**Hand-over note: height axis for a gauging station**

The customer checks machined housings between two assembly steps. A laser distance sensor has to read them at several heights, or sweep up them. He needs a servo-driven vertical linear axis that carries the sensor. We expect 60 a year.

**What it must do**
- Read from 170 to 420 mm above the machine's table.
- The housings' faces lie 290 to 340 mm in front of the front mounting threads.
- Travel at 500 mm/s, carry 3 kg, and return to a height within 0.1 mm.
- Stay at its height when power fails.
- Survive an overrun at full speed. A set-up crash of the sensor into a part must not spoil the guiding.
- Allow 12 mm of sideways sensor setting, kept level.

**What is given**
- Sensor: 33 wide, 76 high, 70 deep, 0.3 kg, with three 4.5 mm cross holes. It reads at 150 ±40 mm. Its case must be electrically isolated from the machine and shielded from knocks. Its 6 mm cable may flex to 30 mm radius at the tightest.
- Motor: the customer's standard 200 W, 200 V servo, 3,000 rpm; 60 mm flange, 50 mm pilot, four M5 on a 70 mm circle, shaft 14 x 30.
- Machine table: four M8 threads, 120 across by 118 deep; two 8 mm dowels, 120 apart, 97 behind the front threads.
- Four cabinet cables with M12 plugs. None may fit another's socket.

**Limits**
- 210 wide, 380 deep, 800 high, without the cabinet's plugs; 25 kg.
- Dry shop air, some dust, no coolant, 10 to 35 °C.
- Greasing without dismantling; sensor and cable changed on site.

**Money and shop**
- Works cost near 3,500 euros, without sensor, drive and cabinet.
- We build special machines. We cannot grind guideways, and tooling money is 3,000 euros for the whole product.

The designer's answer:

## What the readings ask of the axis

The wanted strip is 250 mm tall. I add room for limit switches and buffers, and take 342 mm from buffer to buffer. The limit switches trip 13 mm before each end, which leaves 316 mm.

I allow 1.8 kg for the carriage with its sensor. With 3 kg of payload it weighs 4.8 x 9.81 = 47 N. The worse case is a set-up crash, when the motor pushes the sensor into a part at its peak torque.

## Choosing the drive, the guide and the column

| Question | Taken | Weighed | Why it loses |
|---|---|---|---|
| Drive | ball screw 12 x 10 | 5 mm lead | 3,000 rpm gives only 250 mm/s |
| | | toothed belt, 30 mm pulley | 0.64 N m / 15 mm = 43 N, less than the 47 N weight; it needs a gearbox |
| Motor | in line, on top | folded beside the screw by a belt | saves height we do not need, adds pulleys, and puts a belt between brake and load |
| Guide | two bought size 9 rails beside the screw | one rail behind it | floor 6 + guide 10 + nut radius 12 puts the screw at least 28 mm from the column, against 22 |
| | | tracks ground in the body | we cannot grind them |
| Column | welded steel box | solid steel, 87 x 150 x 509 | 52 kg |
| | | solid aluminium, same size | 18 kg, and over 25 kg with all the other pieces |

The cost aim also rules out a linear scale. Height comes from the motor's encoder through the screw.

## Force from motor to sensor

- **Speed:** 3,000 rpm x 10 mm = 500 mm/s.
- **Force:** 2π x 0.64 x 0.9 / 0.010 = 360 N rated. The 1.91 N m peak gives 1,080 N.
- **Coupling and screw:** the double disc coupling is rated 4 N m and the screw 3.7 kN.
- **Whirling:** with a root near 10 mm and 495 mm of screw, fixed at one end and supported at the other, 15.1 x 10⁷ x 10 / 495² is about 6,200 rpm.
- **Thrust:** two 708 angular contact bearings hang the screw from the top. Their rating at 1,080 N, and at the higher force when buffers or a part stop the turning motor and screw, must be confirmed with the supplier. A 606 floats at the bottom, so the screw can grow.
- **Guide:** a crash at the guard's front edge gives 1,080 N x 129 mm = 139 N m. Four carriages of 4 kN static rating, in pairs 46 mm apart, bear 2 x 4,000 x 0.046 = 368 N m.
- **Column:** 30 N of payload acts 223 mm from the column's middle, so 6.7 N m. Counting only the two side plates (I = 2.5 x 10⁶ mm⁴), the column bends under 2 µm at 460 mm height.

The weight would drive the screw back with about 0.07 N m, so the motor is ordered with a spring-applied brake.

## A slide that locates itself

The body is 502 mm long: 342 stroke + 92 slider + two ends of 34, each a 19 mm post and a 15 mm buffer. The rails seat against the inner shoulders of two milled grooves. The end block and the bearing housing have posts that stand in the same grooves. Both are pushed against the left outer shoulder, so the bearings are located from the guide.

The nut has 0.2 mm of room all round in the slider. Its screws are tightened last, with the screw in both bearings, so nothing is forced.

The table's wings reach round a fixed cover, with 0.5 mm beside it. This leaves two open slots but needs no bellows.

## Holding, setting and isolating the sensor

The adapter plate shifts 15.5 mm on four slots and stays level on two dowels in keyways. An arm carries the sensor's face 164 mm ahead of the front mounting threads. Between arm and sensor lies 8.5 mm of phenolic laminate. The arm's screws enter it by about 6 mm and the sensor's by 7 mm, so no screw joins the two metals. An open length of rectangular tube surrounds the sensor and stands 3 mm ahead of its measuring face.

## Cables that move and cables that don't

The sensor's cable runs in an energy chain of 32 mm bend radius, on the left. The chain's bracket is screwed to the table, so setting the sensor leaves it alone. The chain's outer side is split, and the cable has a plug at each end.

Motor, encoder and sensor cables end at a side panel; the three switches end at a distribution box. The four inlets are M-coded, 17-pin, 12-pin and 8-pin.

## Made at sixty a year

| Pieces | Material | Process |
|---|---|---|
| Foot, front plate | S235 | milled, welded; seat and sole faced after stress relief |
| Side, rear and top plates; connector panel | S235 | laser cut, drilled, tapped |
| Slide body | 6063-T6 | extruded, milled, anodised |
| Cover | 6063-T6 | extruded, drilled |
| Guard | 6063-T6 | sawn from 3 x 4 inch tube, milled |
| End block, bearing housing, slider, table, motor bracket, adapter, arm, moving chain bracket, tilt support | 6061-T6 | milled, anodised |
| Bearing retainer, fixed chain bracket, home switch block | S235 | milled |
| Bearing spacer | C45 | turned |
| Limit switch brackets | S235 | laser cut, bent |
| Flags | DC01 | laser cut, bent |
| Insulating plate | phenolic laminate | milled, tapped |

The slide body and the cover each get a small extrusion die. From solid bar, about three quarters of the body's metal would become chips, beside skirts only 2.5 mm thick. The other made pieces come from sheet, plate, bar or tube.

Rails, screw, bearings, coupling, motor, buffers, chain, switches and connectors are bought.

## Building and servicing it

1. Weld the upright, relieve it, face seat and sole, paint.
2. Build the slide on the bench: rails, slider with screw, end block, housing, then the nut's screws.
3. Screw the tilt support to the foot and bolt the slide to the upright. Fit the bracket, then the motor with its coupling; the lower clamp screw is reached through a slot.
4. Fit table, flags, chain bracket and cover, then adapter, arm, insulating plate, sensor and guard.
5. Fit chain, switches, panel and cables.

For greasing, the carriage is driven to where 10 mm holes in table and cover line up with the nut's nipple. The rails are reached through the side slots. To change the sensor, take off the guard's four screws and the sensor's three.

## Check against the brief

- **Reading height:** met, 147 to 463 mm between the limit switches, against 170 to 420.
- **Reading distance:** met, 274 to 354 mm from the front threads, against 290 to 340.
- **Speed and payload:** met, 500 mm/s; 360 N rated against 47 N.
- **Return within 0.1 mm:** missed over 10 to 35 °C until corrected, otherwise to be tested. The screw's warming shows as height error. At the lowest reading the nut hangs 424 mm below the thrust bearings: 424 mm x 11.5 x 10⁻⁶ x 10 K = 0.05 mm. From 10 to 35 °C the aluminium body, held at its lower dowel, can lift the bearings by 393 mm x 23 x 10⁻⁶ x 25 K = 0.23 mm; the screw takes back 0.05 to 0.12. That misses 0.1 mm, so the controller needs a temperature correction before release.
- **Holding without power:** to be tested with the ordered brake.
- **Overrun:** to be tested. I estimate 5 to 7 mm of squeeze; the table has 8 mm before it meets metal.
- **Set-up crash:** to be tested. The guide's static rating holds at the motor's peak torque, 139 against 368 N m, but the momentum of motor and screw must still be added. The thrust bearings' rating is still open, and so is the strength of the guard, whose lower wall strikes first.
- **Sideways setting:** met, 15.5 against 12 mm, level on two dowels.
- **Isolation:** to be tested. No screw bridges the phenolic, but the sensor's cable has shielded plugs at both ends, and its screen must not join the case to the earthed panel: it must be ordered with the screen open at one end. **Knocks:** to be tested; the guard is open at front and back.
- **Cable bend:** met where the cable flexes, 32 mm in the chain. The still bends beside the sensor and at the chain's ends are near 20 mm: missed, against 30 mm. Before release the cable's path there must be widened to 30 mm or more, which may shift the chain and use up the 24 mm of width still free, and the new path must be confirmed with the cable's supplier. The model doesn't have this path yet.
- **Motor, table and plug interfaces:** met: pilot 50, M5 on 70, bore 14; M8 at 120 x 118, dowels 97 behind; four unlike inlets.
- **Size:** met, about 186 x 341 x 717 against 210 x 380 x 800 mm. **Mass:** met: steel upright and panel 16.1, aluminium 3.0, motor 1.4 and the rest some 2.5 make about 23 kg, against 25.
- **Environment:** met for dry air; dust is to be tested, since the open slots give only about IP20. Coolant is excluded. The range of 10 to 35 °C stays open until the height is corrected for it.
- **Greasing, sensor and cable change:** met; the cable lifts out of the split chain and two opened clips.
- **Cost and tooling:** not costed; both must be quoted against 3,500 and 3,000 euros. Bought rails, only two small extrusion dies, the welded column and the missing scale serve them.

Two more points stay open. Loose and bare, the unit tips forward at about 9 degrees and could injure a fitter: its centre of gravity lies some 41 mm behind the foot's front edge and 250 mm up. So a tilt support is screwed to the foot's front and reaches 70 mm further, which makes it about 24 degrees; sideways it is 17. With the whole 224 N on the support's front edge, each of its two M5 screws is pulled with about 1,000 N. It hangs 1 mm above the table, so the foot still seats, and needs 86 mm of free table ahead of the front threads. It comes off only when the four M8 screws are tight, and goes back on before they are loosened; without it the loose unit must be held. The foot needs a label saying so, which the model still lacks. The chain's upright run stands free and can lean by about 20 mm when the carriage is high. If it sways at full speed, it needs a guide on the left plate's spare M6 threads.

design.py (build123d, millimetres) builds the pieces and their assembly, and ends with product, the parts list, where each made piece names the folder of its shop programs. Its other words: bodies: what moves as one, the first standing still; joins: how the copies of a body hold; joints: a tree, each at 0 in the pose drawn; stops: copies that meet at the end of a range; loops: pins that close a linkage; couples: gears, screws, belts and cables; cables: drawn only; order: each copy with the way it comes from, and how far; show: about six seconds of the product at work; stands: false if it is held, hung or bolted down; mounted: what a wall, door or bench holds; limp: a chain's hinge; in_place: wound, tied or threaded where it sits; yearly: how many are made in a year; spec: the ratings, loads, sizes and flows of such a product; drives: what moves each axis; tools: tool points with their payload; unit: two parts of one bought reducer or screw. Part 1 of 3:

FILE: design.py
import math
from functools import cache
from itertools import accumulate

from build123d import *


# The ball screw lies on the z axis. Outlines are corners (x, y) or (x, y, radius), anticlockwise.
UP, DOWN, FRONT, BACK, LEFT, RIGHT = (0, 0, 1), (0, 0, -1), (0, -1, 0), (0, 1, 0), (-1, 0, 0), (1, 0, 0)
SIDES = (-1, 1)
PITCH = {2.5: 0.45, 3: 0.5, 4: 0.7, 5: 0.8, 6: 1, 8: 1.25}  # metric coarse threads
CLEAR = {2.5: 2.9, 3: 3.4, 4: 4.5, 5: 5.5, 8: 9}  # their clearance holes
COUNTERBORE = {3: (6, 3.2), 4: (7.5, 4.4), 8: (14, 9)}  # across and deep, for socket heads
COUNTERSINK = {3: 6.72, 4: 8.96, 5: 11.2}  # ISO 10642 heads
CAP_HEADS = {2: (3.8, 1.5), 2.5: (4.5, 2), 3: (5.5, 2.5), 4: (7, 3), 5: (8.5, 4)}  # ISO 4762: head, key
BUTTON_HEADS = {3: (5.7, 1.65, 2), 4: (7.6, 2.2, 2.5), 5: (9.5, 2.75, 3)}  # ISO 7380: head, height, key
LEAD_IN = 0.5  # chamfer on seats and spigots
REAM_STOCK, REAM_ROOM = 0.2, 0.6
PRESS, SLIP = 0.02, 0.03  # a dowel is tight in one piece and slips into the other


def mirrored(half):
    """A whole outline from its right half."""
    return [*half, *[(-c[0], *c[1:]) for c in reversed(half)]]


def rectangle(x0, x1, y0, y1, *radius):
    return [(x0, y0, *radius), (x1, y0, *radius), (x1, y1, *radius), (x0, y1, *radius)]


# Foot and upright: one weldment, whose front face is the slide's seat
SEAT_Y = 22
FOOT_W, FOOT_D, FOOT_T = 150, 150, 26
UPRIGHT_W, UPRIGHT_TOP = 87, 535
WALL = 4.76  # side, rear and top plates
FRONT_T, FRONT_LIP = 12, 3  # the side plates stand in rebates behind the lip
INNER_W, WALL_H = UPRIGHT_W - 2 * WALL, UPRIGHT_TOP - FOOT_T
SIDE_Y, REAR_Y = SEAT_Y + FRONT_LIP, SEAT_Y + FOOT_D
FOOT_OUTLINE = mirrored([(UPRIGHT_W / 2, FRONT_T, 4), (UPRIGHT_W / 2, 0), (FOOT_W / 2, 0), (FOOT_W / 2, FOOT_D)])
FOOT_HOLE_X, FOOT_DOWEL_D = 60, 8
FOOT_BOLTS = [(s * FOOT_HOLE_X, y, FOOT_T) for s in SIDES for y in (16, 134)]
FOOT_DOWELS = [(s * FOOT_HOLE_X, 113, FOOT_T) for s in SIDES]
FOOT_JACKS = [(s * FOOT_HOLE_X, FOOT_D / 2, FOOT_T) for s in SIDES]
FRONT_OUTLINE = mirrored([(UPRIGHT_W / 2, 0), (UPRIGHT_W / 2, FRONT_LIP), (INNER_W / 2, FRONT_LIP), (INNER_W / 2, FRONT_T)])
SIDE_OUTLINE = rectangle(0, REAR_Y - SIDE_Y, 0, WALL_H)
REAR_OUTLINE = rectangle(-INNER_W / 2, INNER_W / 2, 0, WALL_H)
TOP_OUTLINE = rectangle(-INNER_W / 2, INNER_W / 2, 0, FOOT_D - FRONT_T - WALL)
SPARE_HOLES = [(y, z) for y in (100, 144) for z in (385, 490)]  # M6, in the left side

# Tilt support: an angle on the foot's front, below the end block, which comes off once the foot's M8 screws are tight. Origin: on that face, at its underside
SUPPORT_Z, SUPPORT_L, SUPPORT_H, SUPPORT_T, SUPPORT_THREAD = 1, 70, 20, 6, 8
SUPPORT_OUTLINE = [(-SUPPORT_L, 0), (0, 0), (0, SUPPORT_H), (-SUPPORT_T, SUPPORT_H), (-SUPPORT_T, SUPPORT_T), (-SUPPORT_L, SUPPORT_T)]  # y and z
SUPPORT_SCREWS = [(s * 52, 12) for s in SIDES]  # M5, x and z
FOOT_FRONT_SCREWS = [(x, 0, SUPPORT_Z + z) for x, z in SUPPORT_SCREWS]

# Connector panel, on the upright's right side and standing out behind it: y and z from its lower front corner
PANEL_T, PANEL_Y, PANEL_Z, PANEL_W, PANEL_H, PANEL_PLAY = 3.42, 127, 80, 85, 170, 0.3
PANEL_OUTLINE = rectangle(0, PANEL_W, 0, PANEL_H, 4)
PANEL_SCREWS = [(y, z) for y in (10, 32) for z in (12, PANEL_H - 12)]
SOCKET_D, SOCKET_PITCH, SOCKET_IN, SOCKET_OUT, SOCKET_Y = 16, 1.5, 14, 16, 67
SOCKETS = {"motor": (SOCKET_Y, 145), "encoder": (SOCKET_Y, 105), "head": (SOCKET_Y, 40)}
EARTH_STUD, PANEL_EARTH = (SOCKET_Y, 72), (SOCKET_Y, 12)  # M4: for the cabinet's earth wire, and for the strap to the upright
LUG_T, LUG_L, WASHER_T = 0.75, 17, 0.5

# M8 and M12 connectors to IEC 61076-2: the thread's reach, the ring, the contact insert, the pins' circle, a pin, and the plug's length
ROUND = {8: (6.5, 10, 5.4, 3.4, 0.6, 28), 12: (8.5, 15, 8.4, 5.5, 0.8, 36)}
FIRST_PIN = 270  # opposite the key, so that pins and holes meet face to face; all lie on one circle

# The switches' distribution box, the home lead's gland and the earth screw on the right side, as y and z; P-clips
BOX_SPOT, BOX, BOX_FOOT, BOX_SCREWS = (140, 320), (30, 100, 18), 7, [(0, s * 43) for s in SIDES]
BOX_PORTS = [(-BOX[0] / 2, 27 - 18 * k, BOX[2] / 2) for k in range(4)]  # home, upper limit, lower limit, and a capped one
GLAND_SPOT, GLAND_D, GLAND_PITCH, GLAND_H, GLAND_TAIL = (85, 470), 12, 1.5, 21, 7
UPRIGHT_EARTH = (150, 50)
CLIP_REACH, CLIP_T, CLIP_PINCH = 11, 1.2, 0.2  # from cable to screw; each closes to less than its cable
TOP_CLIP, ENCODER_CLIP, MOTOR_CLIP, HEAD_CLIP = (0, 90), (12, 400), (-27, 440), (-25, 60)  # x and y on top, x and z at the back
FOOT_CLIP, SWITCH_CLIPS = (146, 9), [(66, 420), (66, 222)]  # y and z: at the chain's fixed end, and on the right side
FOOT_CLIP_SCREW, FOOT_CLIP_THREAD = (-FOOT_W / 2, FOOT_CLIP[0] - SEAT_Y, FOOT_CLIP[1] + CLIP_REACH), 7

# Slide body: a U section. Two grooves in its floor seat the rails against their inner shoulders, and the end blocks against the left one's outer shoulder
BODY_Z, BODY_W, BODY_FRONT, BODY_WALL = 33, 72, -12, 2.5
BODY_L, BODY_MIDDLE = UPRIGHT_TOP - BODY_Z, (BODY_Z + UPRIGHT_TOP) / 2
FLOOR_Y, RAIL_Y, GROOVE_X = 14.5, 16, (18, 32.5)
GROOVE_RELIEF = 0.1  # the right groove's outer shoulder stands clear of the end blocks' posts
GROOVES = [(-GROOVE_X[0], -GROOVE_X[1]), (GROOVE_X[0], GROOVE_X[1] + GROOVE_RELIEF)]  # inner and outer shoulder
MOUNT_HOLES = [(s * 11.5, BODY_MIDDLE + 140 * (k - 1.5)) for s in SIDES for k in range(4)]  # M5, x and z
MOUNT_DOWELS, MOUNT_DOWEL_D, MOUNT_SINK = [(0, BODY_MIDDLE + s * 150) for s in SIDES], 5, (10.5, 3)
BODY_SCREWS = [(x, FLOOR_Y, z - BODY_Z) for x, z in MOUNT_HOLES]
BODY_DOWEL, BODY_SLOT = [(x, SEAT_Y, z - BODY_Z) for x, z in MOUNT_DOWELS]
BODY_SLOT_RUN = 2  # the upper dowel stands in a slot, since aluminium grows more than steel
END_SCREWS, END_THREAD = [(s * 6.5, (FLOOR_Y + SEAT_Y) / 2) for s in SIDES], 13  # M4


def body_outline(stock=0.0):
    """The slide's section as extruded, with machining stock on its back."""
    inner = BODY_W / 2 - BODY_WALL
    return mirrored([(inner, FLOOR_Y, 0.5), (inner, BODY_FRONT, 0.9), (BODY_W / 2, BODY_FRONT, 0.9), (BODY_W / 2, SEAT_Y + stock)])


# Guide: two miniature profile rails of size 9, each with two long carriages ("runners") of 4 kN static rating
RAIL_W, RAIL_H, RAIL_WAIST, RAIL_PITCH, RAIL_COUNT, RAIL_HOLE, RAIL_SINK = 9, 6.5, 7.4, 20, 23, 3.5, (6, 3.5)
RAIL_L, RAIL_X = RAIL_COUNT * RAIL_PITCH, GROOVE_X[0] + RAIL_W / 2
RAIL_HOLES = [(0, RAIL_PITCH * (k - RAIL_COUNT // 2)) for k in range(RAIL_COUNT)]  # M3, x and z about its middle
RAIL_SCREWS = [(s * RAIL_X, BODY_L / 2 + z) for s in SIDES for x, z in RAIL_HOLES]
RUNNER_W, RUNNER_L, RUNNER_BLOCK, RUNNER_H, RUNNER_GAP, RUNNER_THREAD = 20, 39.9, 29.9, 10, 2, 3
RUNNER_HOLES = [(s * 7.5, t * 8) for s in SIDES for t in SIDES]  # M3, x and z
RUNNERS = [(s * RAIL_X, t * 23) for s in SIDES for t in SIDES]  # about the slider's middle

# Cover, end block and bearing housing. Each block has two posts, which pilot it in the body's grooves and carry the buffers
COVER_W, COVER_T, COVER_Y, COVER_Z, COVER_L = 58, 3, -19, 25, 518
COVER_OUTLINE = rectangle(-COVER_W / 2, COVER_W / 2, -COVER_T, 0, 0.8)
COVER_SCREW_X, COVER_SCREW_END, COVER_THREAD = 20, 4, 7
COVER_SCREWS = [(s * COVER_SCREW_X, -COVER_T, z) for z in (COVER_SCREW_END, COVER_L - COVER_SCREW_END) for s in SIDES]
COVER_HOLE = (0, -COVER_T, 170)  # a grease gun meets the nut's nipple here at Z = 84, and reaches the rails through the side slots
BLOCK_T, HOUSING_T, BLOCK_CORNER = 10, 12, 6
BLOCK_BACK = SEAT_Y - 0.5  # clear of the upright, so that the body alone bears on it
BLOCK_OUTLINE = mirrored([(BODY_W / 2 - BLOCK_CORNER, COVER_Y), (BODY_W / 2, COVER_Y + BLOCK_CORNER), (BODY_W / 2, BLOCK_BACK)])
BLOCK_COVER_SCREWS = [(s * COVER_SCREW_X, COVER_Y, COVER_Z + COVER_SCREW_END - BODY_Z) for s in SIDES]
HOUSING_COVER_SCREWS = [(s * COVER_SCREW_X, COVER_Y, COVER_Z + COVER_L - COVER_SCREW_END - UPRIGHT_TOP) for s in SIDES]
POST_X, POST_FRONT, POST_H = (20.5, GROOVE_X[1] - SLIP / 2), -11.5, 19
POSTS = [rectangle(-POST_X[1], -POST_X[0], POST_FRONT, RAIL_Y), rectangle(*POST_X, POST_FRONT, RAIL_Y)]
POST_SCREW_X, POST_SCREW_END, POST_THREAD, POST_SINK = 26.5, 13, 10, (8, 2.5)  # M4, from the body's back
BLOCK_POST_SCREWS, HOUSING_POST_SCREWS = ([(s * POST_SCREW_X, t * POST_SCREW_END) for s in SIDES] for t in (1, -1))
POST_SCREWS = [*BLOCK_POST_SCREWS, *[(x, BODY_L + z) for x, z in HOUSING_POST_SCREWS]]
BUFFER_D, BUFFER_H, BUFFER_STUD, BUFFER_THREAD = 12, 15, 8, 9.5  # a crash at full speed squeezes a pair by 5 to 7 of the 8 that are free
BUFFERS = [(s * POST_SCREW_X, POST_FRONT + BUFFER_D / 2) for s in SIDES]  # M4
TAIL_BEARING, THRUST_BEARING = (6, 17, 6), (8, 22, 7)  # 606, and two 708 back to back: bore, outside, width
TAIL_SEAT, TAIL_HOLE, TAIL_Z, TAIL_FIT = 8.5, 14.5, 25.5, 0.005  # the outer ring floats, the journal is k5
ACCESS_D = 7.5  # the ball nut's screws go in through the end block
BOSS_H, THRUST_Z, SHOULDER_D = 10, 527, 18.5
BOSS_OUTLINE = mirrored([(13.5, -15, 2), (17, POST_FRONT, 7.5), (POST_X[1], POST_FRONT), (POST_X[1], RAIL_Y), (POST_X[0], RAIL_Y),
                         (GROOVE_X[0], FLOOR_Y - 1, 7.5)])
THRUST_TOP = THRUST_Z + 2 * THRUST_BEARING[2]
SPIGOT_D, SPIGOT_H = 30, 3  # centres the motor bracket
PRY_NOTCHES, PRY_W, PRY_DEEP = [(s * 33, 8) for s in SIDES], 4, 3  # to lever the bracket off its spigot
RETAINER_Z, RETAINER_T, NOSE_D = 519, 5.4, 21.9  # its nose bears on the outer ring even if the pair is 0.5 under width
RETAINER_OUTLINE = rectangle(-18, 18, -12.5, 12.5, 2)
RETAINER_SCREWS, RETAINER_THREAD = [(s * 13.5, t * 8) for s in SIDES for t in SIDES], 8.5  # M3

# Ball screw 12 x 10 and what turns with it
SCREW_D, LEAD = 12, 10
SPACER_D, SPACER_L, SPACER_CHAMFER, SPACER_BORE = 12, 9, 0.3, THRUST_BEARING[0] + SLIP
LOCK_Z, LOCK_AF, LOCK_T = THRUST_TOP + SPACER_L, 14, 6.5
STUB_D, STUB_Z, STUB_L = 6, 557, 10
CLIP_GROOVE, CIRCLIP_T = (5.7, 0.8), 0.7  # DIN 471 for a 6 mm shaft
TAIL_AT, STUB_AT = TAIL_Z - THRUST_Z, STUB_Z - THRUST_Z  # along the screw, from its thrust shoulder
THREAD_AT = TAIL_AT + TAIL_BEARING[2] + 1
NUT_D, NUT_L, EAR_T, EAR_W, EAR_X, EAR_THREAD = 24, 32, 8, 8, 16, 9.5
NIPPLE_Z = -EAR_T / 2
EARS = [(s * EAR_X, 0) for s in SIDES]
COUPLING_D, COUPLING_Z, COUPLING_L, HUB_L, DISC_PACK = 29, 557.5, 31.3, 10.75, 0.6  # two disc packs take 0.18 of offset; the pilots leave 0.1
CLAMP_X, CLAMP_Y, CLAMP_END, CLAMP_THREAD = 11, -3.5, 3.3, 8
CLAMP_ZS = (CLAMP_END, COUPLING_L - CLAMP_END)
CLAMP_SPOTS = [(CLAMP_X, CLAMP_Y, z) for z in CLAMP_ZS]

# Motor bracket
BRACKET_Z, BRACKET_W, BRACKET_D, BRACKET_H = UPRIGHT_TOP + HOUSING_T, 75, 61, 54
BRACKET_OUTLINE = rectangle(-BRACKET_W / 2, BRACKET_W / 2, -BRACKET_D / 2, BRACKET_D / 2, 1)
BRACKET_FLOOR, PILOT_SEAT, CHAMBER_D = 6, 5, 49
BRACKET_SCREWS, BRACKET_THREAD = [(s * 14, t * 14) for s in SIDES for t in SIDES], 7.5  # M4
KEY_SLOT_X, KEY_SLOT_W, KEY_SLOT_Z, KEY_SLOT_DEEP = 9.5, 7, (5.5, 29.5), 10.5  # for the coupling's lower screw

# Servo motor: 60 mm frame, pilot 50 h7, four M5 on a 70 mm circle, shaft 14 x 30; heights from its flange face
MOTOR_Z, FRAME, PILOT_D, PILOT_H, MOTOR_PCD, SHAFT_D, SHAFT_L = BRACKET_Z + BRACKET_H, 60, 50, 3, 70, 14, 30
MOTOR_SCREWS, MOTOR_THREAD = [(s * MOTOR_PCD / math.sqrt(8), t * MOTOR_PCD / math.sqrt(8)) for s in SIDES for t in SIDES], 12
FLANGE_EAR, FLANGE_TOP, STATOR_TOP, BRAKE_TOP, CAP_PLATE, MOTOR_L = 6, 10, 49, 91, 98, 116
FLAT_W, CAP_FLAT_W, CAP_AF, CAP_EAR = 40, 26, 59, 2
CAP_SCREW, TIE_SCREW, TIE_IN = (-25.5, -17), (-16, -25.5), 6  # M3, one of each at every corner
FRAME_BORE, STATOR_BORE, CORE_Z, CORE_L, TEETH = 54, 30, 17, 26, 12
YOKE_BORE, SHOE_D, TOOTH_W, COIL = 47, 33, 3.6, (6, 7.6, 5)  # coil: radial, across, end turns
ROTOR_D, MAGNET_D, POLES, STAGGER = 24, 29, 8, 7.5
FRONT_BEARING, REAR_BEARING, REAR_BEARING_Z = (15, 32, 9), (12, 28, 8), 82
FLANGE_RELIEF = (28, 1)  # across and deep: the front bearing's shoulder bears on its outer ring only
BRAKE_D, DISC_Z, DISC_T, MAGNET_TOP, CODE_Z, BOARD_Z = 50, 54, 4, 80, 100, 105
ARMATURE_Z, ARMATURE_T = DISC_Z + DISC_T + 0.15, 4
BRAKE_COIL = rectangle(14, 21, ARMATURE_Z + ARMATURE_T, MAGNET_TOP - 3)
ENCODER_ROOM = 46
POWER_PORT, ENCODER_PORT, PORT_OUT, PLUG = (-9, 62), (10, 104), 4, (18, 12, 24)  # x and z on its back
POWER_KEY, PLUG_IN = [(-2.5, -4), (2.5, -4), (4, 4), (-4, 4)], 3  # each contact block fits its own port, one way only
ENCODER_KEY = [(-2, -5), (2, -5), (2, 3.5), (0.5, 5), (-2, 5)]
PLUG_SCREWS, PLUG_THREAD = [(s * 6.3, 0) for s in SIDES], 5  # M2

# Carriage: heights from its middle
CARRIAGE_Z = 161
SLIDER_W, SLIDER_L, SLIDER_FRONT, SLIDER_BACK, THROAT = 65, 92, -13, RAIL_Y - RUNNER_H, 16
RIB_X, RIB_BACK = (RUNNER_W / 2 - RAIL_X, RAIL_X - RUNNER_W / 2 - 0.3), RAIL_Y - RUNNER_GAP  # the left runners lie against the rib
SLIDER_OUTLINE = [(-SLIDER_W / 2, SLIDER_FRONT), (SLIDER_W / 2, SLIDER_FRONT), (SLIDER_W / 2, SLIDER_BACK), (RIB_X[1], SLIDER_BACK),
                  (RIB_X[1], RIB_BACK), (RIB_X[0], RIB_BACK), (RIB_X[0], SLIDER_BACK), (-SLIDER_W / 2, SLIDER_BACK)]
NUT_SEAT_D, NUT_SEAT = NUT_D + 0.4, NUT_L + 1  # the screw, in its bearings, centres the nut before that is tightened
NUT_WINDOW = (11.1, 3)  # wide and deep, where the seat would leave only a skin
RUNNER_SCREWS, RUNNER_SINK = [(x + dx, z + dz) for x, z in RUNNERS for dx, dz in RUNNER_HOLES], 3.5
INNER_SCREWS = [(x, z) for x, z in RUNNER_SCREWS if abs(x) < RAIL_X]  # counterbored; the outer ones lie in two rebates
REBATES = [rectangle(*sorted((s * 26.5, s * 40)), -36, 36, 3.5) for s in SIDES]  # x and z
TABLE_W, TABLE_L, TABLE_FRONT, WING_W, WING_FRONT = 75, 144, -18, 8, -24
WING_X = (TABLE_W - WING_W) / 2
TABLE_SECTION = mirrored([(TABLE_W / 2 - WING_W, TABLE_FRONT), (TABLE_W / 2 - WING_W, WING_FRONT), (TABLE_W / 2, WING_FRONT), (TABLE_W / 2, SLIDER_FRONT)])
NOTCH_W, NOTCH_D, GREASE_HOLE = 38, 16, 10  # the notch straddles the bearing boss
TABLE_OUTLINE = mirrored([(TABLE_W / 2, -TABLE_L / 2), (TABLE_W / 2, TABLE_L / 2), (NOTCH_W / 2, TABLE_L / 2), (NOTCH_W / 2, TABLE_L / 2 - NOTCH_D, 3.5)])
GREASE_SPOT = (0, TABLE_FRONT, NIPPLE_Z - SLIDER_L / 2)
CHEEK_X, DOWEL_D, TABLE_THREAD = 21.5, 4, 12.5
TABLE_SCREWS = [(s * CHEEK_X, t * 23) for s in SIDES for t in SIDES]  # M5, x and z
TABLE_DOWELS, TABLE_DOWEL_DEEP = [(s * CHEEK_X, 0) for s in SIDES], 7
WING_ROWS, WING_DOWEL_Z, WING_DOWEL_D, WING_DOWEL_DEEP = (19, 59), 50, 3, 7
WING_SCREWS = [(s * WING_X, WING_FRONT, t * z) for s in SIDES for t in SIDES for z in WING_ROWS]  # M4
WING_DOWELS = [(s * WING_X, WING_FRONT, t * WING_DOWEL_Z) for s in SIDES for t in SIDES]
FLAG_Z, FLAG_H, FLAG_SCREW_Y, FLAG_SCREW_PITCH, FLAG_THREAD = 37, 48, -18.5, 12, 5.5  # the limits trip 13 before the buffers
FLAG_SCREWS = [(FLAG_SCREW_Y, FLAG_Z + s * FLAG_SCREW_PITCH / 2) for s in SIDES]  # M3, y and z
STROKE = (BODY_Z + POST_H + BUFFER_H + SLIDER_L / 2 - CARRIAGE_Z, UPRIGHT_TOP - POST_H - BUFFER_H - SLIDER_L / 2 - CARRIAGE_Z)

# Adapter plate, arm, insulating plate and guard
ADAPTER_X, ADAPTER_Z, ADAPTER_H, ADAPTER_T = (-61, 45), 158, 72, 12
ADAPTER_FRONT = WING_FRONT - ADAPTER_T
SLOT_TRAVEL, KEYWAY_L, KEYWAY_W, KEYWAY_DEEP = 15.5, 17.5, WING_DOWEL_D + SLIP, 3.5  # the plate shifts sideways, level on two dowels
ADAPTER_SLOTS = [(s * WING_X, CARRIAGE_Z + z - ADAPTER_Z) for s in SIDES for z in WING_ROWS]  # each slot's right end, x and z
ADAPTER_KEYWAYS = [(s * WING_X + 1, CARRIAGE_Z + WING_DOWEL_Z - ADAPTER_Z) for s in SIDES]
GUARD_W, GUARD_H, GUARD_WALL, GUARD_L, GUARD_Y, GUARD_Z = 76.2, 101.6, 3.175, 71, -58, 202  # 3 x 4 x 1/8 inch tube
ARM_LEFT, ARM_RIGHT, ARM_H, ARM_REACH, ARM_CORNER = GUARD_WALL - GUARD_W / 2, -25, 40, 90, 2
ARM_FOOT, ARM_FOOT_T = 10, 10
ARM_OUTLINE = [(ARM_LEFT, -ARM_REACH), (ARM_RIGHT, -ARM_REACH), (ARM_RIGHT, -ARM_FOOT_T, 5), (ARM_FOOT, -ARM_FOOT_T), (ARM_FOOT, 0), (ARM_LEFT, 0)]
ARM_SCREWS, ARM_DOWELS, ARM_DOWEL_IN = [(-14, 10), (2, 30)], [(2, 10), (-14, 30)], 6  # M5 and dowels, x and z
KEY_NOTCH, KEY_NOTCH_W = ADAPTER_SLOTS[0], 8  # lets a ball-end key reach the adapter's screw behind the arm
GUARD_SCREWS = [(y, ADAPTER_Z + ARM_H / 2 + s * 14.5) for y in (-64.5, -102.5) for s in SIDES]  # M4, y and z
GUARD_HOLES = [(-GUARD_W / 2, y - GUARD_Y, z - GUARD_Z) for y, z in GUARD_SCREWS]

# Laser head: y back from its face, z up from its underside
HEAD_W, HEAD_Y, HEAD_Z, HEAD_D, HEAD_H, HEAD_WALL = 33, -126, 160, 70, 76, 2.5
HEAD_OUTLINE = [(3, 0), (HEAD_D, 0, 2), (HEAD_D, HEAD_H - 12), (HEAD_D - 12, HEAD_H), (2.5, HEAD_H), (-1.5, 72), (6.5, 45), (0, 40), (0, 3)]
HEAD_SCREWS = [(12, 5.5), (50, 5.5), (50, 31)]  # M4
BEAM_Z, EMITTER, RECEIVER, GLASS_T = 22, (14, 24), (25, 21), 1.5
RECEIVER_AT, RECEIVER_TILT = (2.5, 58.5), math.degrees(math.atan2(8, 27))
BEZEL = (31, 26, 1)  # round the receiver's window
HEAD_PORT, HEAD_LUG_W = (0, HEAD_D + 7, 48), 13  # an M8 socket, which looks up from a lug on its back
HEAD_LUG = [(HEAD_D, 30), (HEAD_D + 9, 39.5), (HEAD_PORT[1] + HEAD_LUG_W / 2, 39.5), (HEAD_PORT[1] + HEAD_LUG_W / 2, HEAD_PORT[2]), (HEAD_D, HEAD_PORT[2])]
RECEIVER_PLANE = Plane((0, *RECEIVER_AT), RIGHT, (0, -math.cos(math.radians(RECEIVER_TILT)), -math.sin(math.radians(RECEIVER_TILT))))
EMITTER_PLANE = Plane((0, 0, BEAM_Z), RIGHT, FRONT)
HEAD_ROOM = [(4, 10), (HEAD_D - 3, 10), (HEAD_D - 3, HEAD_H - 14), (HEAD_D - 14, HEAD_H - 3), (3, HEAD_H - 3), (11, 45), (4, 38)]
ROOM_W = HEAD_W - 2 * HEAD_WALL
INSULATOR_T, INSULATOR_L = -HEAD_W / 2 - ARM_RIGHT, 68
INSULATOR_OUTLINE = [(0, 0, ARM_CORNER), (INSULATOR_L, 0, ARM_CORNER), (INSULATOR_L, ARM_H, ARM_CORNER), (0, ARM_H, ARM_CORNER)]
# The head is screwed to the insulating plate and the plate to the arm; each screw ends inside the plate, so no metal joins head and arm
INSULATOR_SCREWS = [(y, ARM_H / 2) for y in (10, INSULATOR_L - 10)]  # M4
INSULATOR_TAPS = [*INSULATOR_SCREWS, *[(y, z + HEAD_Z - ADAPTER_Z) for y, z in HEAD_SCREWS]]
ARM_GUARD_SCREWS = [(ARM_LEFT, y - ADAPTER_FRONT, z - ADAPTER_Z) for y, z in GUARD_SCREWS]
ARM_INSULATOR_SCREWS = [(ARM_LEFT, y + HEAD_Y - ADAPTER_FRONT, z) for y, z in INSULATOR_SCREWS]

# Energy chain: each link runs up its own z, and bends toward its own -y
CHAIN_X, LINK_PITCH, LINK_W, LINK_H, LINK_WALL, LINK_PLAY = -92, 20, 24, 15, 2, 0.1
LINK_BOSS, LINK_PIN, LINK_BACK, LINK_BEND = 10, 5, 0.3, 37  # the shoulders stop it at these angles
HALF_H = LINK_H / 2
BACK_GAP, BEND_GAP = (HALF_H * math.tan(math.radians(a / 2)) for a in (LINK_BACK, LINK_BEND))
INNER_X = LINK_W / 2 - 2 * LINK_WALL
FIXED_PIVOT, MOVING_PIVOT, FIXED_END_L, MOVING_END_L, END_SCREW_AT = (107.5, 25), (-52, 211), 23, 28, (9, 16.5)
JAW_L, JAW_GAP, JAW_MOUTH = 2.5, 5.8, 5  # the moving end piece grips the cable, which is pressed in through its mouth
OPEN_LINKS, OPEN_RUNG, LID = 12, (3, 10), (1, 19)  # the lowest links have a short outer rung, and the others a lid
STANDING = 14  # hinges in the upright run; on its back stops it leans by less than 15 mm
BENDS = [2, *[0] * (STANDING - 1), 13.5, 12, 11.5, 11.5, 13.5, 19, 26.5, 21.5, 10.5, 6.5, 8.5, 11.5, 11.5, 0.5, 0, 0, 0]
LINKS = len(BENDS) - 1
HEADINGS = list(accumulate(BENDS))
PIVOTS = list(accumulate(HEADINGS[:LINKS], lambda p, a: (p[0] - LINK_PITCH * math.sin(math.radians(a)), p[1] + LINK_PITCH * math.cos(math.radians(a))),
                         initial=FIXED_PIVOT))
CHAIN_REACH = CHAIN_X - LINK_W / 2 - 1
ANCHOR_Z, ANCHOR_H, ANCHOR_L, ANCHOR_LEG, ANCHOR_ARM = 1, 21, 41, 6, 10  # origin: on the foot's side, in the chain's seat
ANCHOR_Y = FIXED_PIVOT[0] - LINK_H / 2
ANCHOR_OUTLINE = [(-ANCHOR_LEG, -ANCHOR_L), (0, -ANCHOR_L), (0, 0), (CHAIN_REACH + FOOT_W / 2, 0), (CHAIN_REACH + FOOT_W / 2, -ANCHOR_ARM),
                  (-ANCHOR_LEG, -ANCHOR_ARM, 3.5)]
ANCHOR_SCREWS, ANCHOR_THREAD = [(y, ANCHOR_H / 2) for y in (-34, -20)], 8  # M5, y and z
ANCHOR_CHAIN_SCREWS = [(CHAIN_X + FOOT_W / 2, 0, FIXED_PIVOT[1] - s - ANCHOR_Z) for s in END_SCREW_AT]  # M3
FOOT_SIDE_SCREWS = [(-FOOT_W / 2, ANCHOR_Y + y - SEAT_Y, ANCHOR_Z + z) for y, z in ANCHOR_SCREWS]

# Proximity switches, which face the flags on the table
SWITCH_Y, SWITCH_GAP = -7, 1.2
HOME_Y, HOME_Z, HOME_BAR = 16, 496.5, (12, 50, 13)
HOME_D, HOME_L, HOME_THREAD, HOME_NUT = 8, 30, 8.5, (13, 4)  # M8 x 1
HOME_X = -(UPRIGHT_W + HOME_BAR[0]) / 2
HOME_SCREWS = (31, 44)  # M4, back from the block's face
HOME_WAY, HOME_WAY_W, HOME_WAY_DEEP, HOME_HOLE_D = (12, 22), 6, 8.5, 6  # the lead's way into the upright
BUSH_FLANGE, BUSH_SEAT = (8, 1), 8.5  # the block traps the bush by its flange
HOME_HOLES = [(-HOME_BAR[0] / 2, y, 0) for y in HOME_SCREWS]
HOME_CORE = (HOME_D - 1, HOME_WAY[0])
LIMIT_X, LIMIT_ZS = 71, (503, 139)
LIMIT_D, LIMIT_L, LIMIT_NUT = 12, 45, (17, 4)  # M12 x 1
ANGLE_T, ANGLE_R, ANGLE_H, ANGLE_Y, ANGLE_LEG, ANGLE_ARM = 3.04, 3, 25, 4, 62, 37
ANGLE_SCREWS = (40, 54)  # M4, back from the bracket's face
LIMIT_HOLE, ANGLE_HOLES = (LIMIT_X - UPRIGHT_W / 2, 0, 0), [(0, y, 0) for y in ANGLE_SCREWS]
FLAG_T, FLAG_R, FLAG_LEG, HOME_FLAG_ARM, LIMIT_FLAG_ARM = 2.28, 2, 15, 16.5, 36
FLAG_Y = SWITCH_Y - SWITCH_GAP
FLAG_HOLES = [(0, FLAG_Y - y, z - FLAG_Z) for y, z in FLAG_SCREWS]

# Moving chain bracket: heights from its underside. It is screwed to the table, over the home flag, so the adapter shifts without it
TOW_Z, TOW_H, TOW_FRONT = 186, 28, -57
TOW_LEG, TOW_ARM, TOW_REACH = (ADAPTER_X[0] - 11, ADAPTER_X[0] - 1), 7, CHAIN_X - 6
TOW_SEAT = MOVING_PIVOT[0] + LINK_H / 2
TONGUE_X, TONGUE_Y = -TABLE_W / 2 - FLAG_T, (WING_FRONT + 2, SLIDER_FRONT)  # behind the adapter
TOW_STEP_X, TOW_STEP = -77, 7  # the arm is lower, to clear the first link as it bends
TOW_OUTLINE = [(TOW_LEG[0], TOW_FRONT), (TOW_LEG[1], TOW_FRONT), (TOW_LEG[1], TONGUE_Y[0], 3.5), (TONGUE_X, TONGUE_Y[0]), (TONGUE_X, TONGUE_Y[1]),
               (TOW_LEG[0], TONGUE_Y[1]), (TOW_LEG[0], TOW_SEAT + TOW_ARM, 3.5), (TOW_REACH, TOW_SEAT + TOW_ARM), (TOW_REACH, TOW_SEAT),
               (TOW_LEG[0], TOW_SEAT, 3.5)]
TOW_SCREWS, TOW_SINK = [(TOW_LEG[0], y, z + CARRIAGE_Z - TOW_Z) for y, z in FLAG_SCREWS], 4  # M3
TOW_CHAIN_SCREWS = [(CHAIN_X, TOW_SEAT, MOVING_PIVOT[1] - s - TOW_Z) for s in END_SCREW_AT]  # M3
TOW_SPARE, TOW_SPARE_THREAD = (sum(TOW_LEG) / 2, TOW_FRONT, TOW_H / 2), 8  # M4

# Tapped and plain holes of the upright's plates, each in its own flat
LEFT_TAPS = {6: [(y - SIDE_Y, z - FOOT_T) for y, z in SPARE_HOLES], 4: [(HOME_Y + y - SIDE_Y, HOME_Z - FOOT_T) for y in HOME_SCREWS]}
LEFT_HOLES = {HOME_HOLE_D: [(HOME_Y + HOME_WAY[1] - SIDE_Y, HOME_Z - FOOT_T)]}
RIGHT_SCREWS = [*[(ANGLE_Y + y, z) for z in LIMIT_ZS for y in ANGLE_SCREWS], *[(PANEL_Y + y, PANEL_Z + z) for y, z in PANEL_SCREWS],
                *[(BOX_SPOT[0] + y, BOX_SPOT[1] + z) for y, z in BOX_SCREWS], *[(y - CLIP_REACH, z) for y, z in SWITCH_CLIPS], UPRIGHT_EARTH]
RIGHT_TAPS = {4: [(y - SIDE_Y, z - FOOT_T) for y, z in RIGHT_SCREWS]}
RIGHT_GLAND = (GLAND_SPOT[0] - SIDE_Y, GLAND_SPOT[1] - FOOT_T)
REAR_TAPS = {4: [(x + CLIP_REACH, z - FOOT_T) for x, z in (ENCODER_CLIP, MOTOR_CLIP, HEAD_CLIP)]}
TOP_TAPS = {4: [(TOP_CLIP[0] + CLIP_REACH, TOP_CLIP[1] - SEAT_Y - FRONT_T)]}
PANEL_TAPS = {4: [EARTH_STUD, PANEL_EARTH]}
PANEL_HOLES = {CLEAR[4]: PANEL_SCREWS, SOCKET_D + PANEL_PLAY: list(SOCKETS.values())}

MOTOR_CABLE, ENCODER_CABLE, HEAD_CABLE, SWITCH_CABLE, HOME_CABLE = 7, 6, 6, 4, 3
LOW, HIGH = (Align.CENTER, Align.CENTER, Align.MIN), (Align.CENTER, Align.CENTER, Align.MAX)


# ---------------------------------------------------------------- features


def shape(corners, plane=Plane.XY):
    with BuildSketch(plane) as sketch:
        Polygon(*[c[:2] for c in corners], align=None)
        for x, y, radius in (c for c in corners if len(c) == 3):
            fillet(sketch.vertices().sort_by_distance((x, y, 0))[0], radius)
    return sketch.sketch


def at_x(x, spots):
    return [(x, y, z) for y, z in spots]


def at_y(y, spots):
    return [(x, y, z) for x, z in spots]


def at_z(z, spots):
    return [(x, y, z) for x, y in spots]


def facing(spots, way):
    """Places on a face that looks that way."""
    return [Plane(spot, z_dir=way).location for spot in spots]


def rod(d, z0, z1, mode=Mode.ADD):
    with Locations((0, 0, z0)):
        Cylinder(d / 2, z1 - z0, align=LOW, mode=mode)


def drilled(spots, way, d, depth):
    with Locations(facing(spots, way)):
        Cylinder(d / 2, depth, align=HIGH, mode=Mode.SUBTRACT)


def drill_depth(size, depth):
    """How deep a blind thread's core hole goes."""
    return depth + 2.5 * PITCH[size]


def core(size):
    return round(size - PITCH[size] + 0.01, 1) if size > 3 else size - PITCH[size]


def tapped(spots, way, size, depth):
    drilled(spots, way, size, depth)
    drilled(spots, way, core(size), drill_depth(size, depth))


def reamed(spots, way, d, depth):
    """A blind dowel hole; the drill goes on past the reamer."""
    drilled(spots, way, d, depth)
    drilled(spots, way, round(d - REAM_STOCK, 1), depth + REAM_ROOM)


def counterbored(spots, way, size, depth, sink=None):
    drilled(spots, way, CLEAR[size], depth)
    drilled(spots, way, COUNTERBORE[size][0], sink or COUNTERBORE[size][1])


def countersunk(spots, way, size, depth):
    drilled(spots, way, CLEAR[size], depth)
    with Locations(facing(spots, way)):
        Cone(0, COUNTERSINK[size] / 2, COUNTERSINK[size] / 2, align=HIGH, mode=Mode.SUBTRACT)


def seat(z, way, d, depth):
    """A bore on the z axis, with its lead-in."""
    drilled([(0, 0, z)], way, d, depth)
    with Locations(facing([(0, 0, z)], way)):
        Cone(d / 2, d / 2 + LEAD_IN, LEAD_IN, align=HIGH, mode=Mode.SUBTRACT)


def flat_plate(outline, thickness, *hole_sets):
    with BuildPart() as plate:
        extrude(shape(outline), thickness)
        for holes in hole_sets:
            for d, spots in holes.items():
                drilled(at_z(thickness, spots), UP, d, thickness)
    return plate.part


# ---------------------------------------------------------------- upright


def make_foot():
    with BuildPart() as foot:
        extrude(shape(FOOT_OUTLINE), FOOT_T)
        counterbored(FOOT_BOLTS, UP, 8, FOOT_T)
        drilled(FOOT_DOWELS, UP, FOOT_DOWEL_D, FOOT_T)
        drilled(FOOT_JACKS, UP, 8, FOOT_T)
        tapped(FOOT_SIDE_SCREWS, LEFT, 5, ANCHOR_THREAD)
        tapped([FOOT_CLIP_SCREW], LEFT, 4, FOOT_CLIP_THREAD)
        tapped(FOOT_FRONT_SCREWS, FRONT, 5, SUPPORT_THREAD)
    return foot.part


def make_front_plate():
    with BuildPart() as plate:
        extrude(shape(FRONT_OUTLINE), UPRIGHT_TOP)
        drilled(at_y(0, MOUNT_HOLES), FRONT, 5, FRONT_T)
        drilled(at_y(0, MOUNT_DOWELS), FRONT, MOUNT_DOWEL_D - PRESS, FRONT_T)
    return plate.part


def make_left_plate():
    return flat_plate(SIDE_OUTLINE, WALL, LEFT_TAPS, LEFT_HOLES)


def make_right_plate():
    return flat_plate(SIDE_OUTLINE, WALL, RIGHT_TAPS, {GLAND_D: [RIGHT_GLAND]})


def make_rear_plate():
    return flat_plate(REAR_OUTLINE, WALL, REAR_TAPS)


def make_top_plate():
    return flat_plate(TOP_OUTLINE, WALL, TOP_TAPS)


def make_connector_panel():
    return flat_plate(PANEL_OUTLINE, PANEL_T, PANEL_TAPS, PANEL_HOLES)


# ---------------------------------------------------------------- slide


def make_slide_body():
    with BuildPart() as body:
        extrude(shape(body_outline()), BODY_L)
        for groove in GROOVES:
            extrude(shape(rectangle(*sorted(groove), FLOOR_Y, RAIL_Y)), BODY_L, mode=Mode.SUBTRACT)
        drilled(at_y(SEAT_Y, RAIL_SCREWS), BACK, 3, SEAT_Y - RAIL_Y)
        drilled(at_y(SEAT_Y, POST_SCREWS), BACK, CLEAR[4], SEAT_Y - RAIL_Y)
        drilled(at_y(SEAT_Y, POST_SCREWS), BACK, *POST_SINK)
        drilled(BODY_SCREWS, FRONT, CLEAR[5], SEAT_Y - FLOOR_Y)
        drilled(BODY_SCREWS, FRONT, *MOUNT_SINK)
        drilled([BODY_DOWEL], BACK, MOUNT_DOWEL_D + SLIP, SEAT_Y - FLOOR_Y)
        with BuildSketch(Plane(BODY_SLOT, UP, BACK)):
            SlotCenterToCenter(BODY_SLOT_RUN, MOUNT_DOWEL_D + SLIP)
        extrude(amount=FLOOR_Y - SEAT_Y, mode=Mode.SUBTRACT)
        tapped(at_z(0, END_SCREWS), DOWN, 4, END_THREAD)
        tapped(at_z(BODY_L, END_SCREWS), UP, 4, END_THREAD)
    return body.part


def end_screw_seats(z, way, depth):
    """Their counterbores run out at the back."""
    wide, deep = COUNTERBORE[4]
    counterbored(at_z(z, END_SCREWS), way, 4, depth)
    with Locations(at_z(z, END_SCREWS)):
        Box(wide, wide, 2 * deep, align=(Align.CENTER, Align.MIN, Align.CENTER), mode=Mode.SUBTRACT)


def make_end_block():
    with BuildPart() as block:
        extrude(shape(BLOCK_OUTLINE), -BLOCK_T)
        for post in POSTS:
            extrude(shape(post), POST_H)
        chamfer(block.edges().group_by(Axis.Z)[-1], LEAD_IN)
        tapped(at_y(RAIL_Y, BLOCK_POST_SCREWS), BACK, 4, POST_THREAD)
        tapped(at_z(POST_H, BUFFERS), UP, 4, BUFFER_THREAD)
        drilled([(0, 0, 0)], UP, TAIL_HOLE, BLOCK_T)
        seat(0, UP, TAIL_BEARING[1], TAIL_SEAT)
        drilled(at_z(0, EARS), UP, ACCESS_D, BLOCK_T)
        end_screw_seats(-BLOCK_T, DOWN, BLOCK_T)
        tapped(BLOCK_COVER_SCREWS, FRONT, 3, COVER_THREAD)
    return block.part


def make_bearing_housing():
    with BuildPart() as housing:
        extrude(shape(BLOCK_OUTLINE), HOUSING_T)
        extrude(shape(BOSS_OUTLINE), -BOSS_H)
        for post in POSTS:
            extrude(shape(post), -POST_H)
        chamfer(housing.edges().group_by(Axis.Z)[0], LEAD_IN)
        tapped(at_y(RAIL_Y, HOUSING_POST_SCREWS), BACK, 4, POST_THREAD)
        tapped(at_z(-POST_H, BUFFERS), DOWN, 4, BUFFER_THREAD)
        rod(SPIGOT_D - SLIP, HOUSING_T, HOUSING_T + SPIGOT_H)
        chamfer(housing.faces().sort_by(Axis.Z)[-1].edges(), LEAD_IN)
        rod(SHOULDER_D, -BOSS_H, HOUSING_T + SPIGOT_H, Mode.SUBTRACT)
        seat(-BOSS_H, DOWN, THRUST_BEARING[1], THRUST_TOP - UPRIGHT_TOP + BOSS_H)
        tapped(at_z(-BOSS_H, RETAINER_SCREWS), DOWN, 3, RETAINER_THREAD)
        end_screw_seats(HOUSING_T, UP, HOUSING_T)
        tapped(at_z(HOUSING_T, BRACKET_SCREWS), UP, 4, BRACKET_THREAD)
        tapped(HOUSING_COVER_SCREWS, FRONT, 3, COVER_THREAD)
        with BuildSketch(Plane.XY.offset(HOUSING_T)):
            with Locations([(x + math.copysign(PRY_W, x), y) for x, y in PRY_NOTCHES]):
                SlotCenterToCenter(2 * PRY_W, PRY_W)
        extrude(amount=-PRY_DEEP, mode=Mode.SUBTRACT)
    return housing.part


def make_bearing_retainer():
    with BuildPart() as retainer:
        extrude(shape(RETAINER_OUTLINE), RETAINER_T)
        rod(NOSE_D, RETAINER_T, THRUST_Z - RETAINER_Z)
        rod(SHOULDER_D, 0, THRUST_Z - RETAINER_Z, Mode.SUBTRACT)
        counterbored(at_z(0, RETAINER_SCREWS), DOWN, 3, RETAINER_T)
    return retainer.part


def make_bearing_spacer():
    with BuildPart() as spacer:
        rod(SPACER_D, 0, SPACER_L)
        chamfer(spacer.edges().filter_by(GeomType.CIRCLE), SPACER_CHAMFER)
        rod(SPACER_BORE, 0, SPACER_L, Mode.SUBTRACT)
    return spacer.part


def make_motor_bracket():
    with BuildPart() as bracket:
        extrude(shape(BRACKET_OUTLINE), BRACKET_H)
        rod(CHAMBER_D, BRACKET_FLOOR, BRACKET_H, Mode.SUBTRACT)
        seat(BRACKET_H, UP, PILOT_D, PILOT_SEAT)
        seat(0, DOWN, SPIGOT_D, BRACKET_FLOOR)
        drilled(at_z(BRACKET_FLOOR, BRACKET_SCREWS), UP, CLEAR[4], BRACKET_FLOOR)
        tapped(at_z(BRACKET_H, MOTOR_SCREWS), UP, 5, MOTOR_THREAD)
        with BuildSketch(Plane.XZ.offset(BRACKET_D / 2)):
            with Locations((KEY_SLOT_X, sum(KEY_SLOT_Z) / 2)):
                SlotCenterToCenter(KEY_SLOT_Z[1] - KEY_SLOT_Z[0], KEY_SLOT_W, rotation=90)
        extrude(amount=-KEY_SLOT_DEEP, mode=Mode.SUBTRACT)
    return bracket.part


def make_cover():
    with BuildPart() as cover:
        extrude(shape(COVER_OUTLINE), COVER_L)
        drilled(COVER_SCREWS, FRONT, CLEAR[3], COVER_T)
        drilled([COVER_HOLE], FRONT, GREASE_HOLE, COVER_T)
    return cover.part


# ---------------------------------------------------------------- carriage


def make_slider():
    end, thick = SLIDER_L / 2, SLIDER_BACK - SLIDER_FRONT
    with BuildPart() as slider:
        extrude(shape(SLIDER_OUTLINE), end, both=True)
        rod(THROAT, -end, end, Mode.SUBTRACT)
        seat(-end, DOWN, NUT_SEAT_D, NUT_SEAT)
        with BuildSketch(Plane.XZ.offset(-SLIDER_FRONT)):
            with Locations((0, -end)):
                SlotOverall(2 * NUT_SEAT, NUT_WINDOW[0], rotation=90)
        extrude(amount=-NUT_WINDOW[1], mode=Mode.SUBTRACT)
        tapped(at_z(-end, EARS), DOWN, 4, EAR_THREAD)
        drilled(at_y(SLIDER_FRONT, RUNNER_SCREWS), FRONT, CLEAR[3], thick)
        drilled(at_y(SLIDER_FRONT, INNER_SCREWS), FRONT, COUNTERBORE[3][0], RUNNER_SINK)
        for rebate in REBATES:
            extrude(shape(rebate, Plane.XZ.offset(-SLIDER_FRONT)), -RUNNER_SINK, mode=Mode.SUBTRACT)
        tapped(at_y(SLIDER_FRONT, TABLE_SCREWS), FRONT, 5, TABLE_THREAD)
        reamed(at_y(SLIDER_FRONT, TABLE_DOWELS), FRONT, DOWEL_D - PRESS, TABLE_DOWEL_DEEP)
    return slider.part


def make_table():
    with BuildPart() as table:
        extrude(shape(TABLE_SECTION), TABLE_L / 2, both=True)
        extrude(shape(TABLE_OUTLINE, Plane.XZ), -WING_FRONT, mode=Mode.INTERSECT)
        countersunk(at_y(TABLE_FRONT, TABLE_SCREWS), FRONT, 5, SLIDER_FRONT - TABLE_FRONT)
        drilled(at_y(TABLE_FRONT, TABLE_DOWELS), FRONT, DOWEL_D + SLIP, SLIDER_FRONT - TABLE_FRONT)
        drilled([GREASE_SPOT], FRONT, GREASE_HOLE, SLIDER_FRONT - TABLE_FRONT)
        drilled(WING_SCREWS, FRONT, 4, SLIDER_FRONT - WING_FRONT)
        reamed(WING_DOWELS, FRONT, WING_DOWEL_D - PRESS, WING_DOWEL_DEEP)
        tapped(at_x(-TABLE_W / 2, FLAG_SCREWS), LEFT, 3, FLAG_THREAD)
        tapped(at_x(TABLE_W / 2, FLAG_SCREWS), RIGHT, 3, FLAG_THREAD)
    return table.part


def side_slots(ends, length, width, y):
    """Level slots that run left from their ends."""
    with BuildSketch(Plane.XZ.offset(-y)) as slots:
        with Locations([(x - length / 2, z) for x, z in ends]):
            SlotCenterToCenter(length, width)
    return slots.sketch


def make_adapter_plate():
    with BuildPart() as plate:
        extrude(shape(rectangle(*ADAPTER_X, 0, ADAPTER_H), Plane.XZ), ADAPTER_T)
        extrude(side_slots(ADAPTER_SLOTS, SLOT_TRAVEL, CLEAR[4], 0), ADAPTER_T, mode=Mode.SUBTRACT)
        extrude(side_slots(ADAPTER_SLOTS, SLOT_TRAVEL, COUNTERBORE[4][0], -ADAPTER_T), -COUNTERBORE[4][1], mode=Mode.SUBTRACT)
        extrude(side_slots(ADAPTER_KEYWAYS, KEYWAY_L, KEYWAY_W, 0), KEYWAY_DEEP, mode=Mode.SUBTRACT)
        drilled(at_y(0, ARM_SCREWS), BACK, 5, ADAPTER_T)
        reamed(at_y(-ADAPTER_T, ARM_DOWELS), FRONT, DOWEL_D - PRESS, ARM_DOWEL_IN)
    return plate.part


def make_head_arm():
    with BuildPart() as arm:
        extrude(shape(ARM_OUTLINE), ARM_H)
        fillet(arm.edges().filter_by(Axis.X).group_by(Axis.Y)[0], ARM_CORNER)
        drilled(at_y(0, ARM_SCREWS), BACK, CLEAR[5], ARM_FOOT_T)
        drilled(at_y(0, ARM_DOWELS), BACK, DOWEL_D + SLIP, ARM_FOOT_T)
        drilled(ARM_GUARD_SCREWS, LEFT, 4, ARM_RIGHT - ARM_LEFT)
        countersunk(ARM_INSULATOR_SCREWS, LEFT, 4, ARM_RIGHT - ARM_LEFT)
        extrude(side_slots([KEY_NOTCH], KEY_NOTCH_W, KEY_NOTCH_W, 0), ARM_FOOT_T, mode=Mode.SUBTRACT)
    return arm.part


def make_insulating_plate():
    return flat_plate(INSULATOR_OUTLINE, INSULATOR_T, {4: INSULATOR_TAPS})


def make_guard():
    with BuildPart() as guard:
        with BuildSketch(Plane.XZ):
            Rectangle(GUARD_W, GUARD_H)
            Rectangle(GUARD_W - 2 * GUARD_WALL, GUARD_H - 2 * GUARD_WALL, mode=Mode.SUBTRACT)
        extrude(amount=GUARD_L)
        countersunk(GUARD_HOLES, LEFT, 4, GUARD_WALL)
    return guard.part


# ---------------------------------------------------------------- brackets


def make_moving_chain_bracket():
    with BuildPart() as bracket:
        extrude(shape(TOW_OUTLINE), TOW_H)
        extrude(shape(rectangle(TOW_REACH, TOW_STEP_X, TOW_FRONT, TONGUE_Y[1]), Plane.XY.offset(TOW_H)), -TOW_STEP, mode=Mode.SUBTRACT)
        counterbored(TOW_SCREWS, LEFT, 3, TONGUE_X - TOW_LEG[0], TOW_SINK)
        drilled(TOW_CHAIN_SCREWS, FRONT, 3, TOW_ARM)
        tapped([TOW_SPARE], FRONT, 4, TOW_SPARE_THREAD)
    return bracket.part


def make_fixed_chain_bracket():
    with BuildPart() as bracket:
        extrude(shape(ANCHOR_OUTLINE), ANCHOR_H)
        drilled(at_x(0, ANCHOR_SCREWS), RIGHT, CLEAR[5], ANCHOR_LEG)
        drilled(ANCHOR_CHAIN_SCREWS, BACK, 3, ANCHOR_ARM)
    return bracket.part

def make_home_switch_block():
    with BuildPart() as block:
        Box(*HOME_BAR, align=(Align.CENTER, Align.MIN, Align.CENTER))
        drilled([(0, 0, 0)], FRONT, HOME_D, HOME_THREAD)
        drilled([(0, 0, 0)], FRONT, *HOME_CORE)
        with BuildSketch(Plane.YZ.offset(HOME_BAR[0] / 2)):
            with Locations((sum(HOME_WAY) / 2, 0)):
                SlotCenterToCenter(HOME_WAY[1] - HOME_WAY[0], HOME_WAY_W)
        extrude(amount=-HOME_WAY_DEEP, mode=Mode.SUBTRACT)
        drilled([(HOME_BAR[0] / 2, HOME_WAY[1], 0)], RIGHT, BUSH_SEAT, BUSH_FLANGE[1])
        counterbored(HOME_HOLES, LEFT, 4, HOME_BAR[0])
    return block.part


def make_tilt_support():
    with BuildPart() as support:
        extrude(shape(SUPPORT_OUTLINE, Plane.YZ), FOOT_W / 2, both=True)
        drilled(at_y(-SUPPORT_T, SUPPORT_SCREWS), FRONT, CLEAR[5], SUPPORT_T)
    return support.part


def angle_section(leg, arm, t, r):
    """A bent angle with its outer corner at the origin: the leg runs along y, the arm along x."""
    return [(0, 0, r + t), (arm, 0), (arm, t), (t, t, r), (t, leg), (0, leg)]


def make_limit_switch_bracket():
    with BuildPart() as bracket:
        extrude(shape(angle_section(ANGLE_LEG, ANGLE_ARM, ANGLE_T, ANGLE_R)), ANGLE_H / 2, both=True)
        drilled([LIMIT_HOLE], FRONT, LIMIT_D + PANEL_PLAY, ANGLE_T)
        drilled(ANGLE_HOLES, LEFT, CLEAR[4], ANGLE_T)
    return bracket.part


def flag(arm):
    with BuildPart() as vane:
        extrude(shape(angle_section(FLAG_LEG, arm, FLAG_T, FLAG_R)), FLAG_H / 2, both=True)
        drilled(FLAG_HOLES, LEFT, CLEAR[3], FLAG_T)
    return vane.part


def make_home_flag():
    return flag(HOME_FLAG_ARM)


def make_limit_flag():
    return flag(LIMIT_FLAG_ARM)


# ---------------------------------------------------------------- bought: fasteners


def hexagon(across, z0, z1, mode=Mode.ADD):
    with BuildSketch(Plane.XY.offset(z0)) as sketch:
        RegularPolygon(across / 2, 6, major_radius=False)
    extrude(sketch.sketch, z1 - z0, mode=mode)


def turned(profile, mode=Mode.ADD):
    """Revolves corners (r, z) about the z axis."""
    revolve(shape(profile, Plane.XZ), Axis.Z, mode=mode)


def shank(d, length):
    return [(0, -length), (0.38 * d, -length), (d / 2, 0.12 * d - length)]


@cache
def make_cap_screw(d, length):
    head, key = CAP_HEADS[d]
    with BuildPart() as screw:
        turned([*shank(d, length), (d / 2, 0), (head / 2, 0), (head / 2, 0.9 * d), (head / 2 - 0.1 * d, d), (0, d)])
        hexagon(key, 0.45 * d, d, Mode.SUBTRACT)
    return screw.part


@cache
def make_button_screw(d, length):
    head, high, key = BUTTON_HEADS[d]
    with BuildPart() as screw:
        with BuildSketch(Plane.XZ):
            with BuildLine():
                Polyline((0.7 * key, high), (0, high), *shank(d, length), (d / 2, 0), (head / 2, 0), (head / 2, 0.15 * high))
                RadiusArc((head / 2, 0.15 * high), (0.7 * key, high), -0.55 * head)
            make_face()
        revolve(axis=Axis.Z)
        hexagon(key, 0.35 * high, high, Mode.SUBTRACT)
    return screw.part


@cache
def make_countersunk_screw(d, length):
    head = COUNTERSINK[d]
    with BuildPart() as screw:
        turned([*shank(d, length), (d / 2, (d - head) / 2), (head / 2, 0), (0, 0)])
        hexagon(BUTTON_HEADS[d][2], -0.45 * d, 0, Mode.SUBTRACT)
    return screw.part


def make_set_screw(d, length):
    with BuildPart() as screw:
        turned([*shank(d, length), (d / 2, 0), (0, 0)])
        hexagon(d / 2, -0.4 * length, 0, Mode.SUBTRACT)
    return screw.part


@cache
def make_dowel(d, length):
    with BuildPart() as pin:
        rod(d, 0, length)
        chamfer(pin.edges().filter_by(GeomType.CIRCLE), 0.08 * d)
    return pin.part


@cache
def make_thin_nut(d, across, high):
    with BuildPart() as nut:
        hexagon(across, 0, high)
        turned([(d / 2, 0), (across / 2, 0), (0.6 * across, 0.06 * across), (0.6 * across, high - 0.06 * across), (across / 2, high), (d / 2, high)],
               Mode.INTERSECT)
    return nut.part


# ---------------------------------------------------------------- bought: guide and drive


def rail_section(play=0.0):
    """Its underside lies on y = 0, with a ball track in each flank."""
    w, waist, top = RAIL_W / 2 + play, RAIL_WAIST / 2 + play, -RAIL_H - play
    return shape(mirrored([(w - 0.3, top), (w, top + 0.3), (w, -5.2), (waist, -4.4), (waist, -3.8), (w, -2.9), (w, 0)]))


def make_rail():
    with BuildPart() as rail:
        extrude(rail_section(), RAIL_L / 2, both=True)
        drilled(at_y(-RAIL_H, RAIL_HOLES), FRONT, RAIL_HOLE, RAIL_H)
        drilled(at_y(-RAIL_H, RAIL_HOLES), FRONT, *RAIL_SINK)
    return rail.part


def make_rail_carriage():
    """A steel block between two end caps, which keep its balls in."""
    with BuildPart() as runner:
        extrude(shape(rectangle(-RUNNER_W / 2, RUNNER_W / 2, -RUNNER_H, -RUNNER_GAP)), RUNNER_BLOCK / 2, both=True)
        chamfer(runner.edges().filter_by(Axis.Z).group_by(Axis.Y)[0], 0.2)
        extrude(shape(rectangle(0.3 - RUNNER_W / 2, RUNNER_W / 2 - 0.3, 0.4 - RUNNER_H, -RUNNER_GAP)), RUNNER_L / 2, both=True)
        extrude(rail_section(SLIP), RUNNER_L / 2, both=True, mode=Mode.SUBTRACT)
        drilled(at_y(-RUNNER_H, RUNNER_HOLES), FRONT, 3, RUNNER_THREAD)
    return runner.part


def ring_split(bore, outside):
    return bore + 0.32 * (outside - bore)


@cache
def make_inner_ring(bore, outside, width):
    with BuildPart() as ring:
        rod(ring_split(bore, outside), 0, width)
        rod(bore, 0, width, Mode.SUBTRACT)
    return ring.part


@cache
def make_outer_ring(bore, outside, width):
    """With the balls' room and the two sunken shields."""
    inner, lip, r = ring_split(bore, outside) / 2 + 0.05, (outside - 0.28 * (outside - bore)) / 2, outside / 2
    with BuildPart() as ring:
        turned([(inner, 0.4), (lip, 0.4), (lip, 0), (r - 0.3, 0), (r, 0.3), (r, width - 0.3), (r - 0.3, width), (lip, width), (lip, width - 0.4),
                (inner, width - 0.4)])
    return ring.part
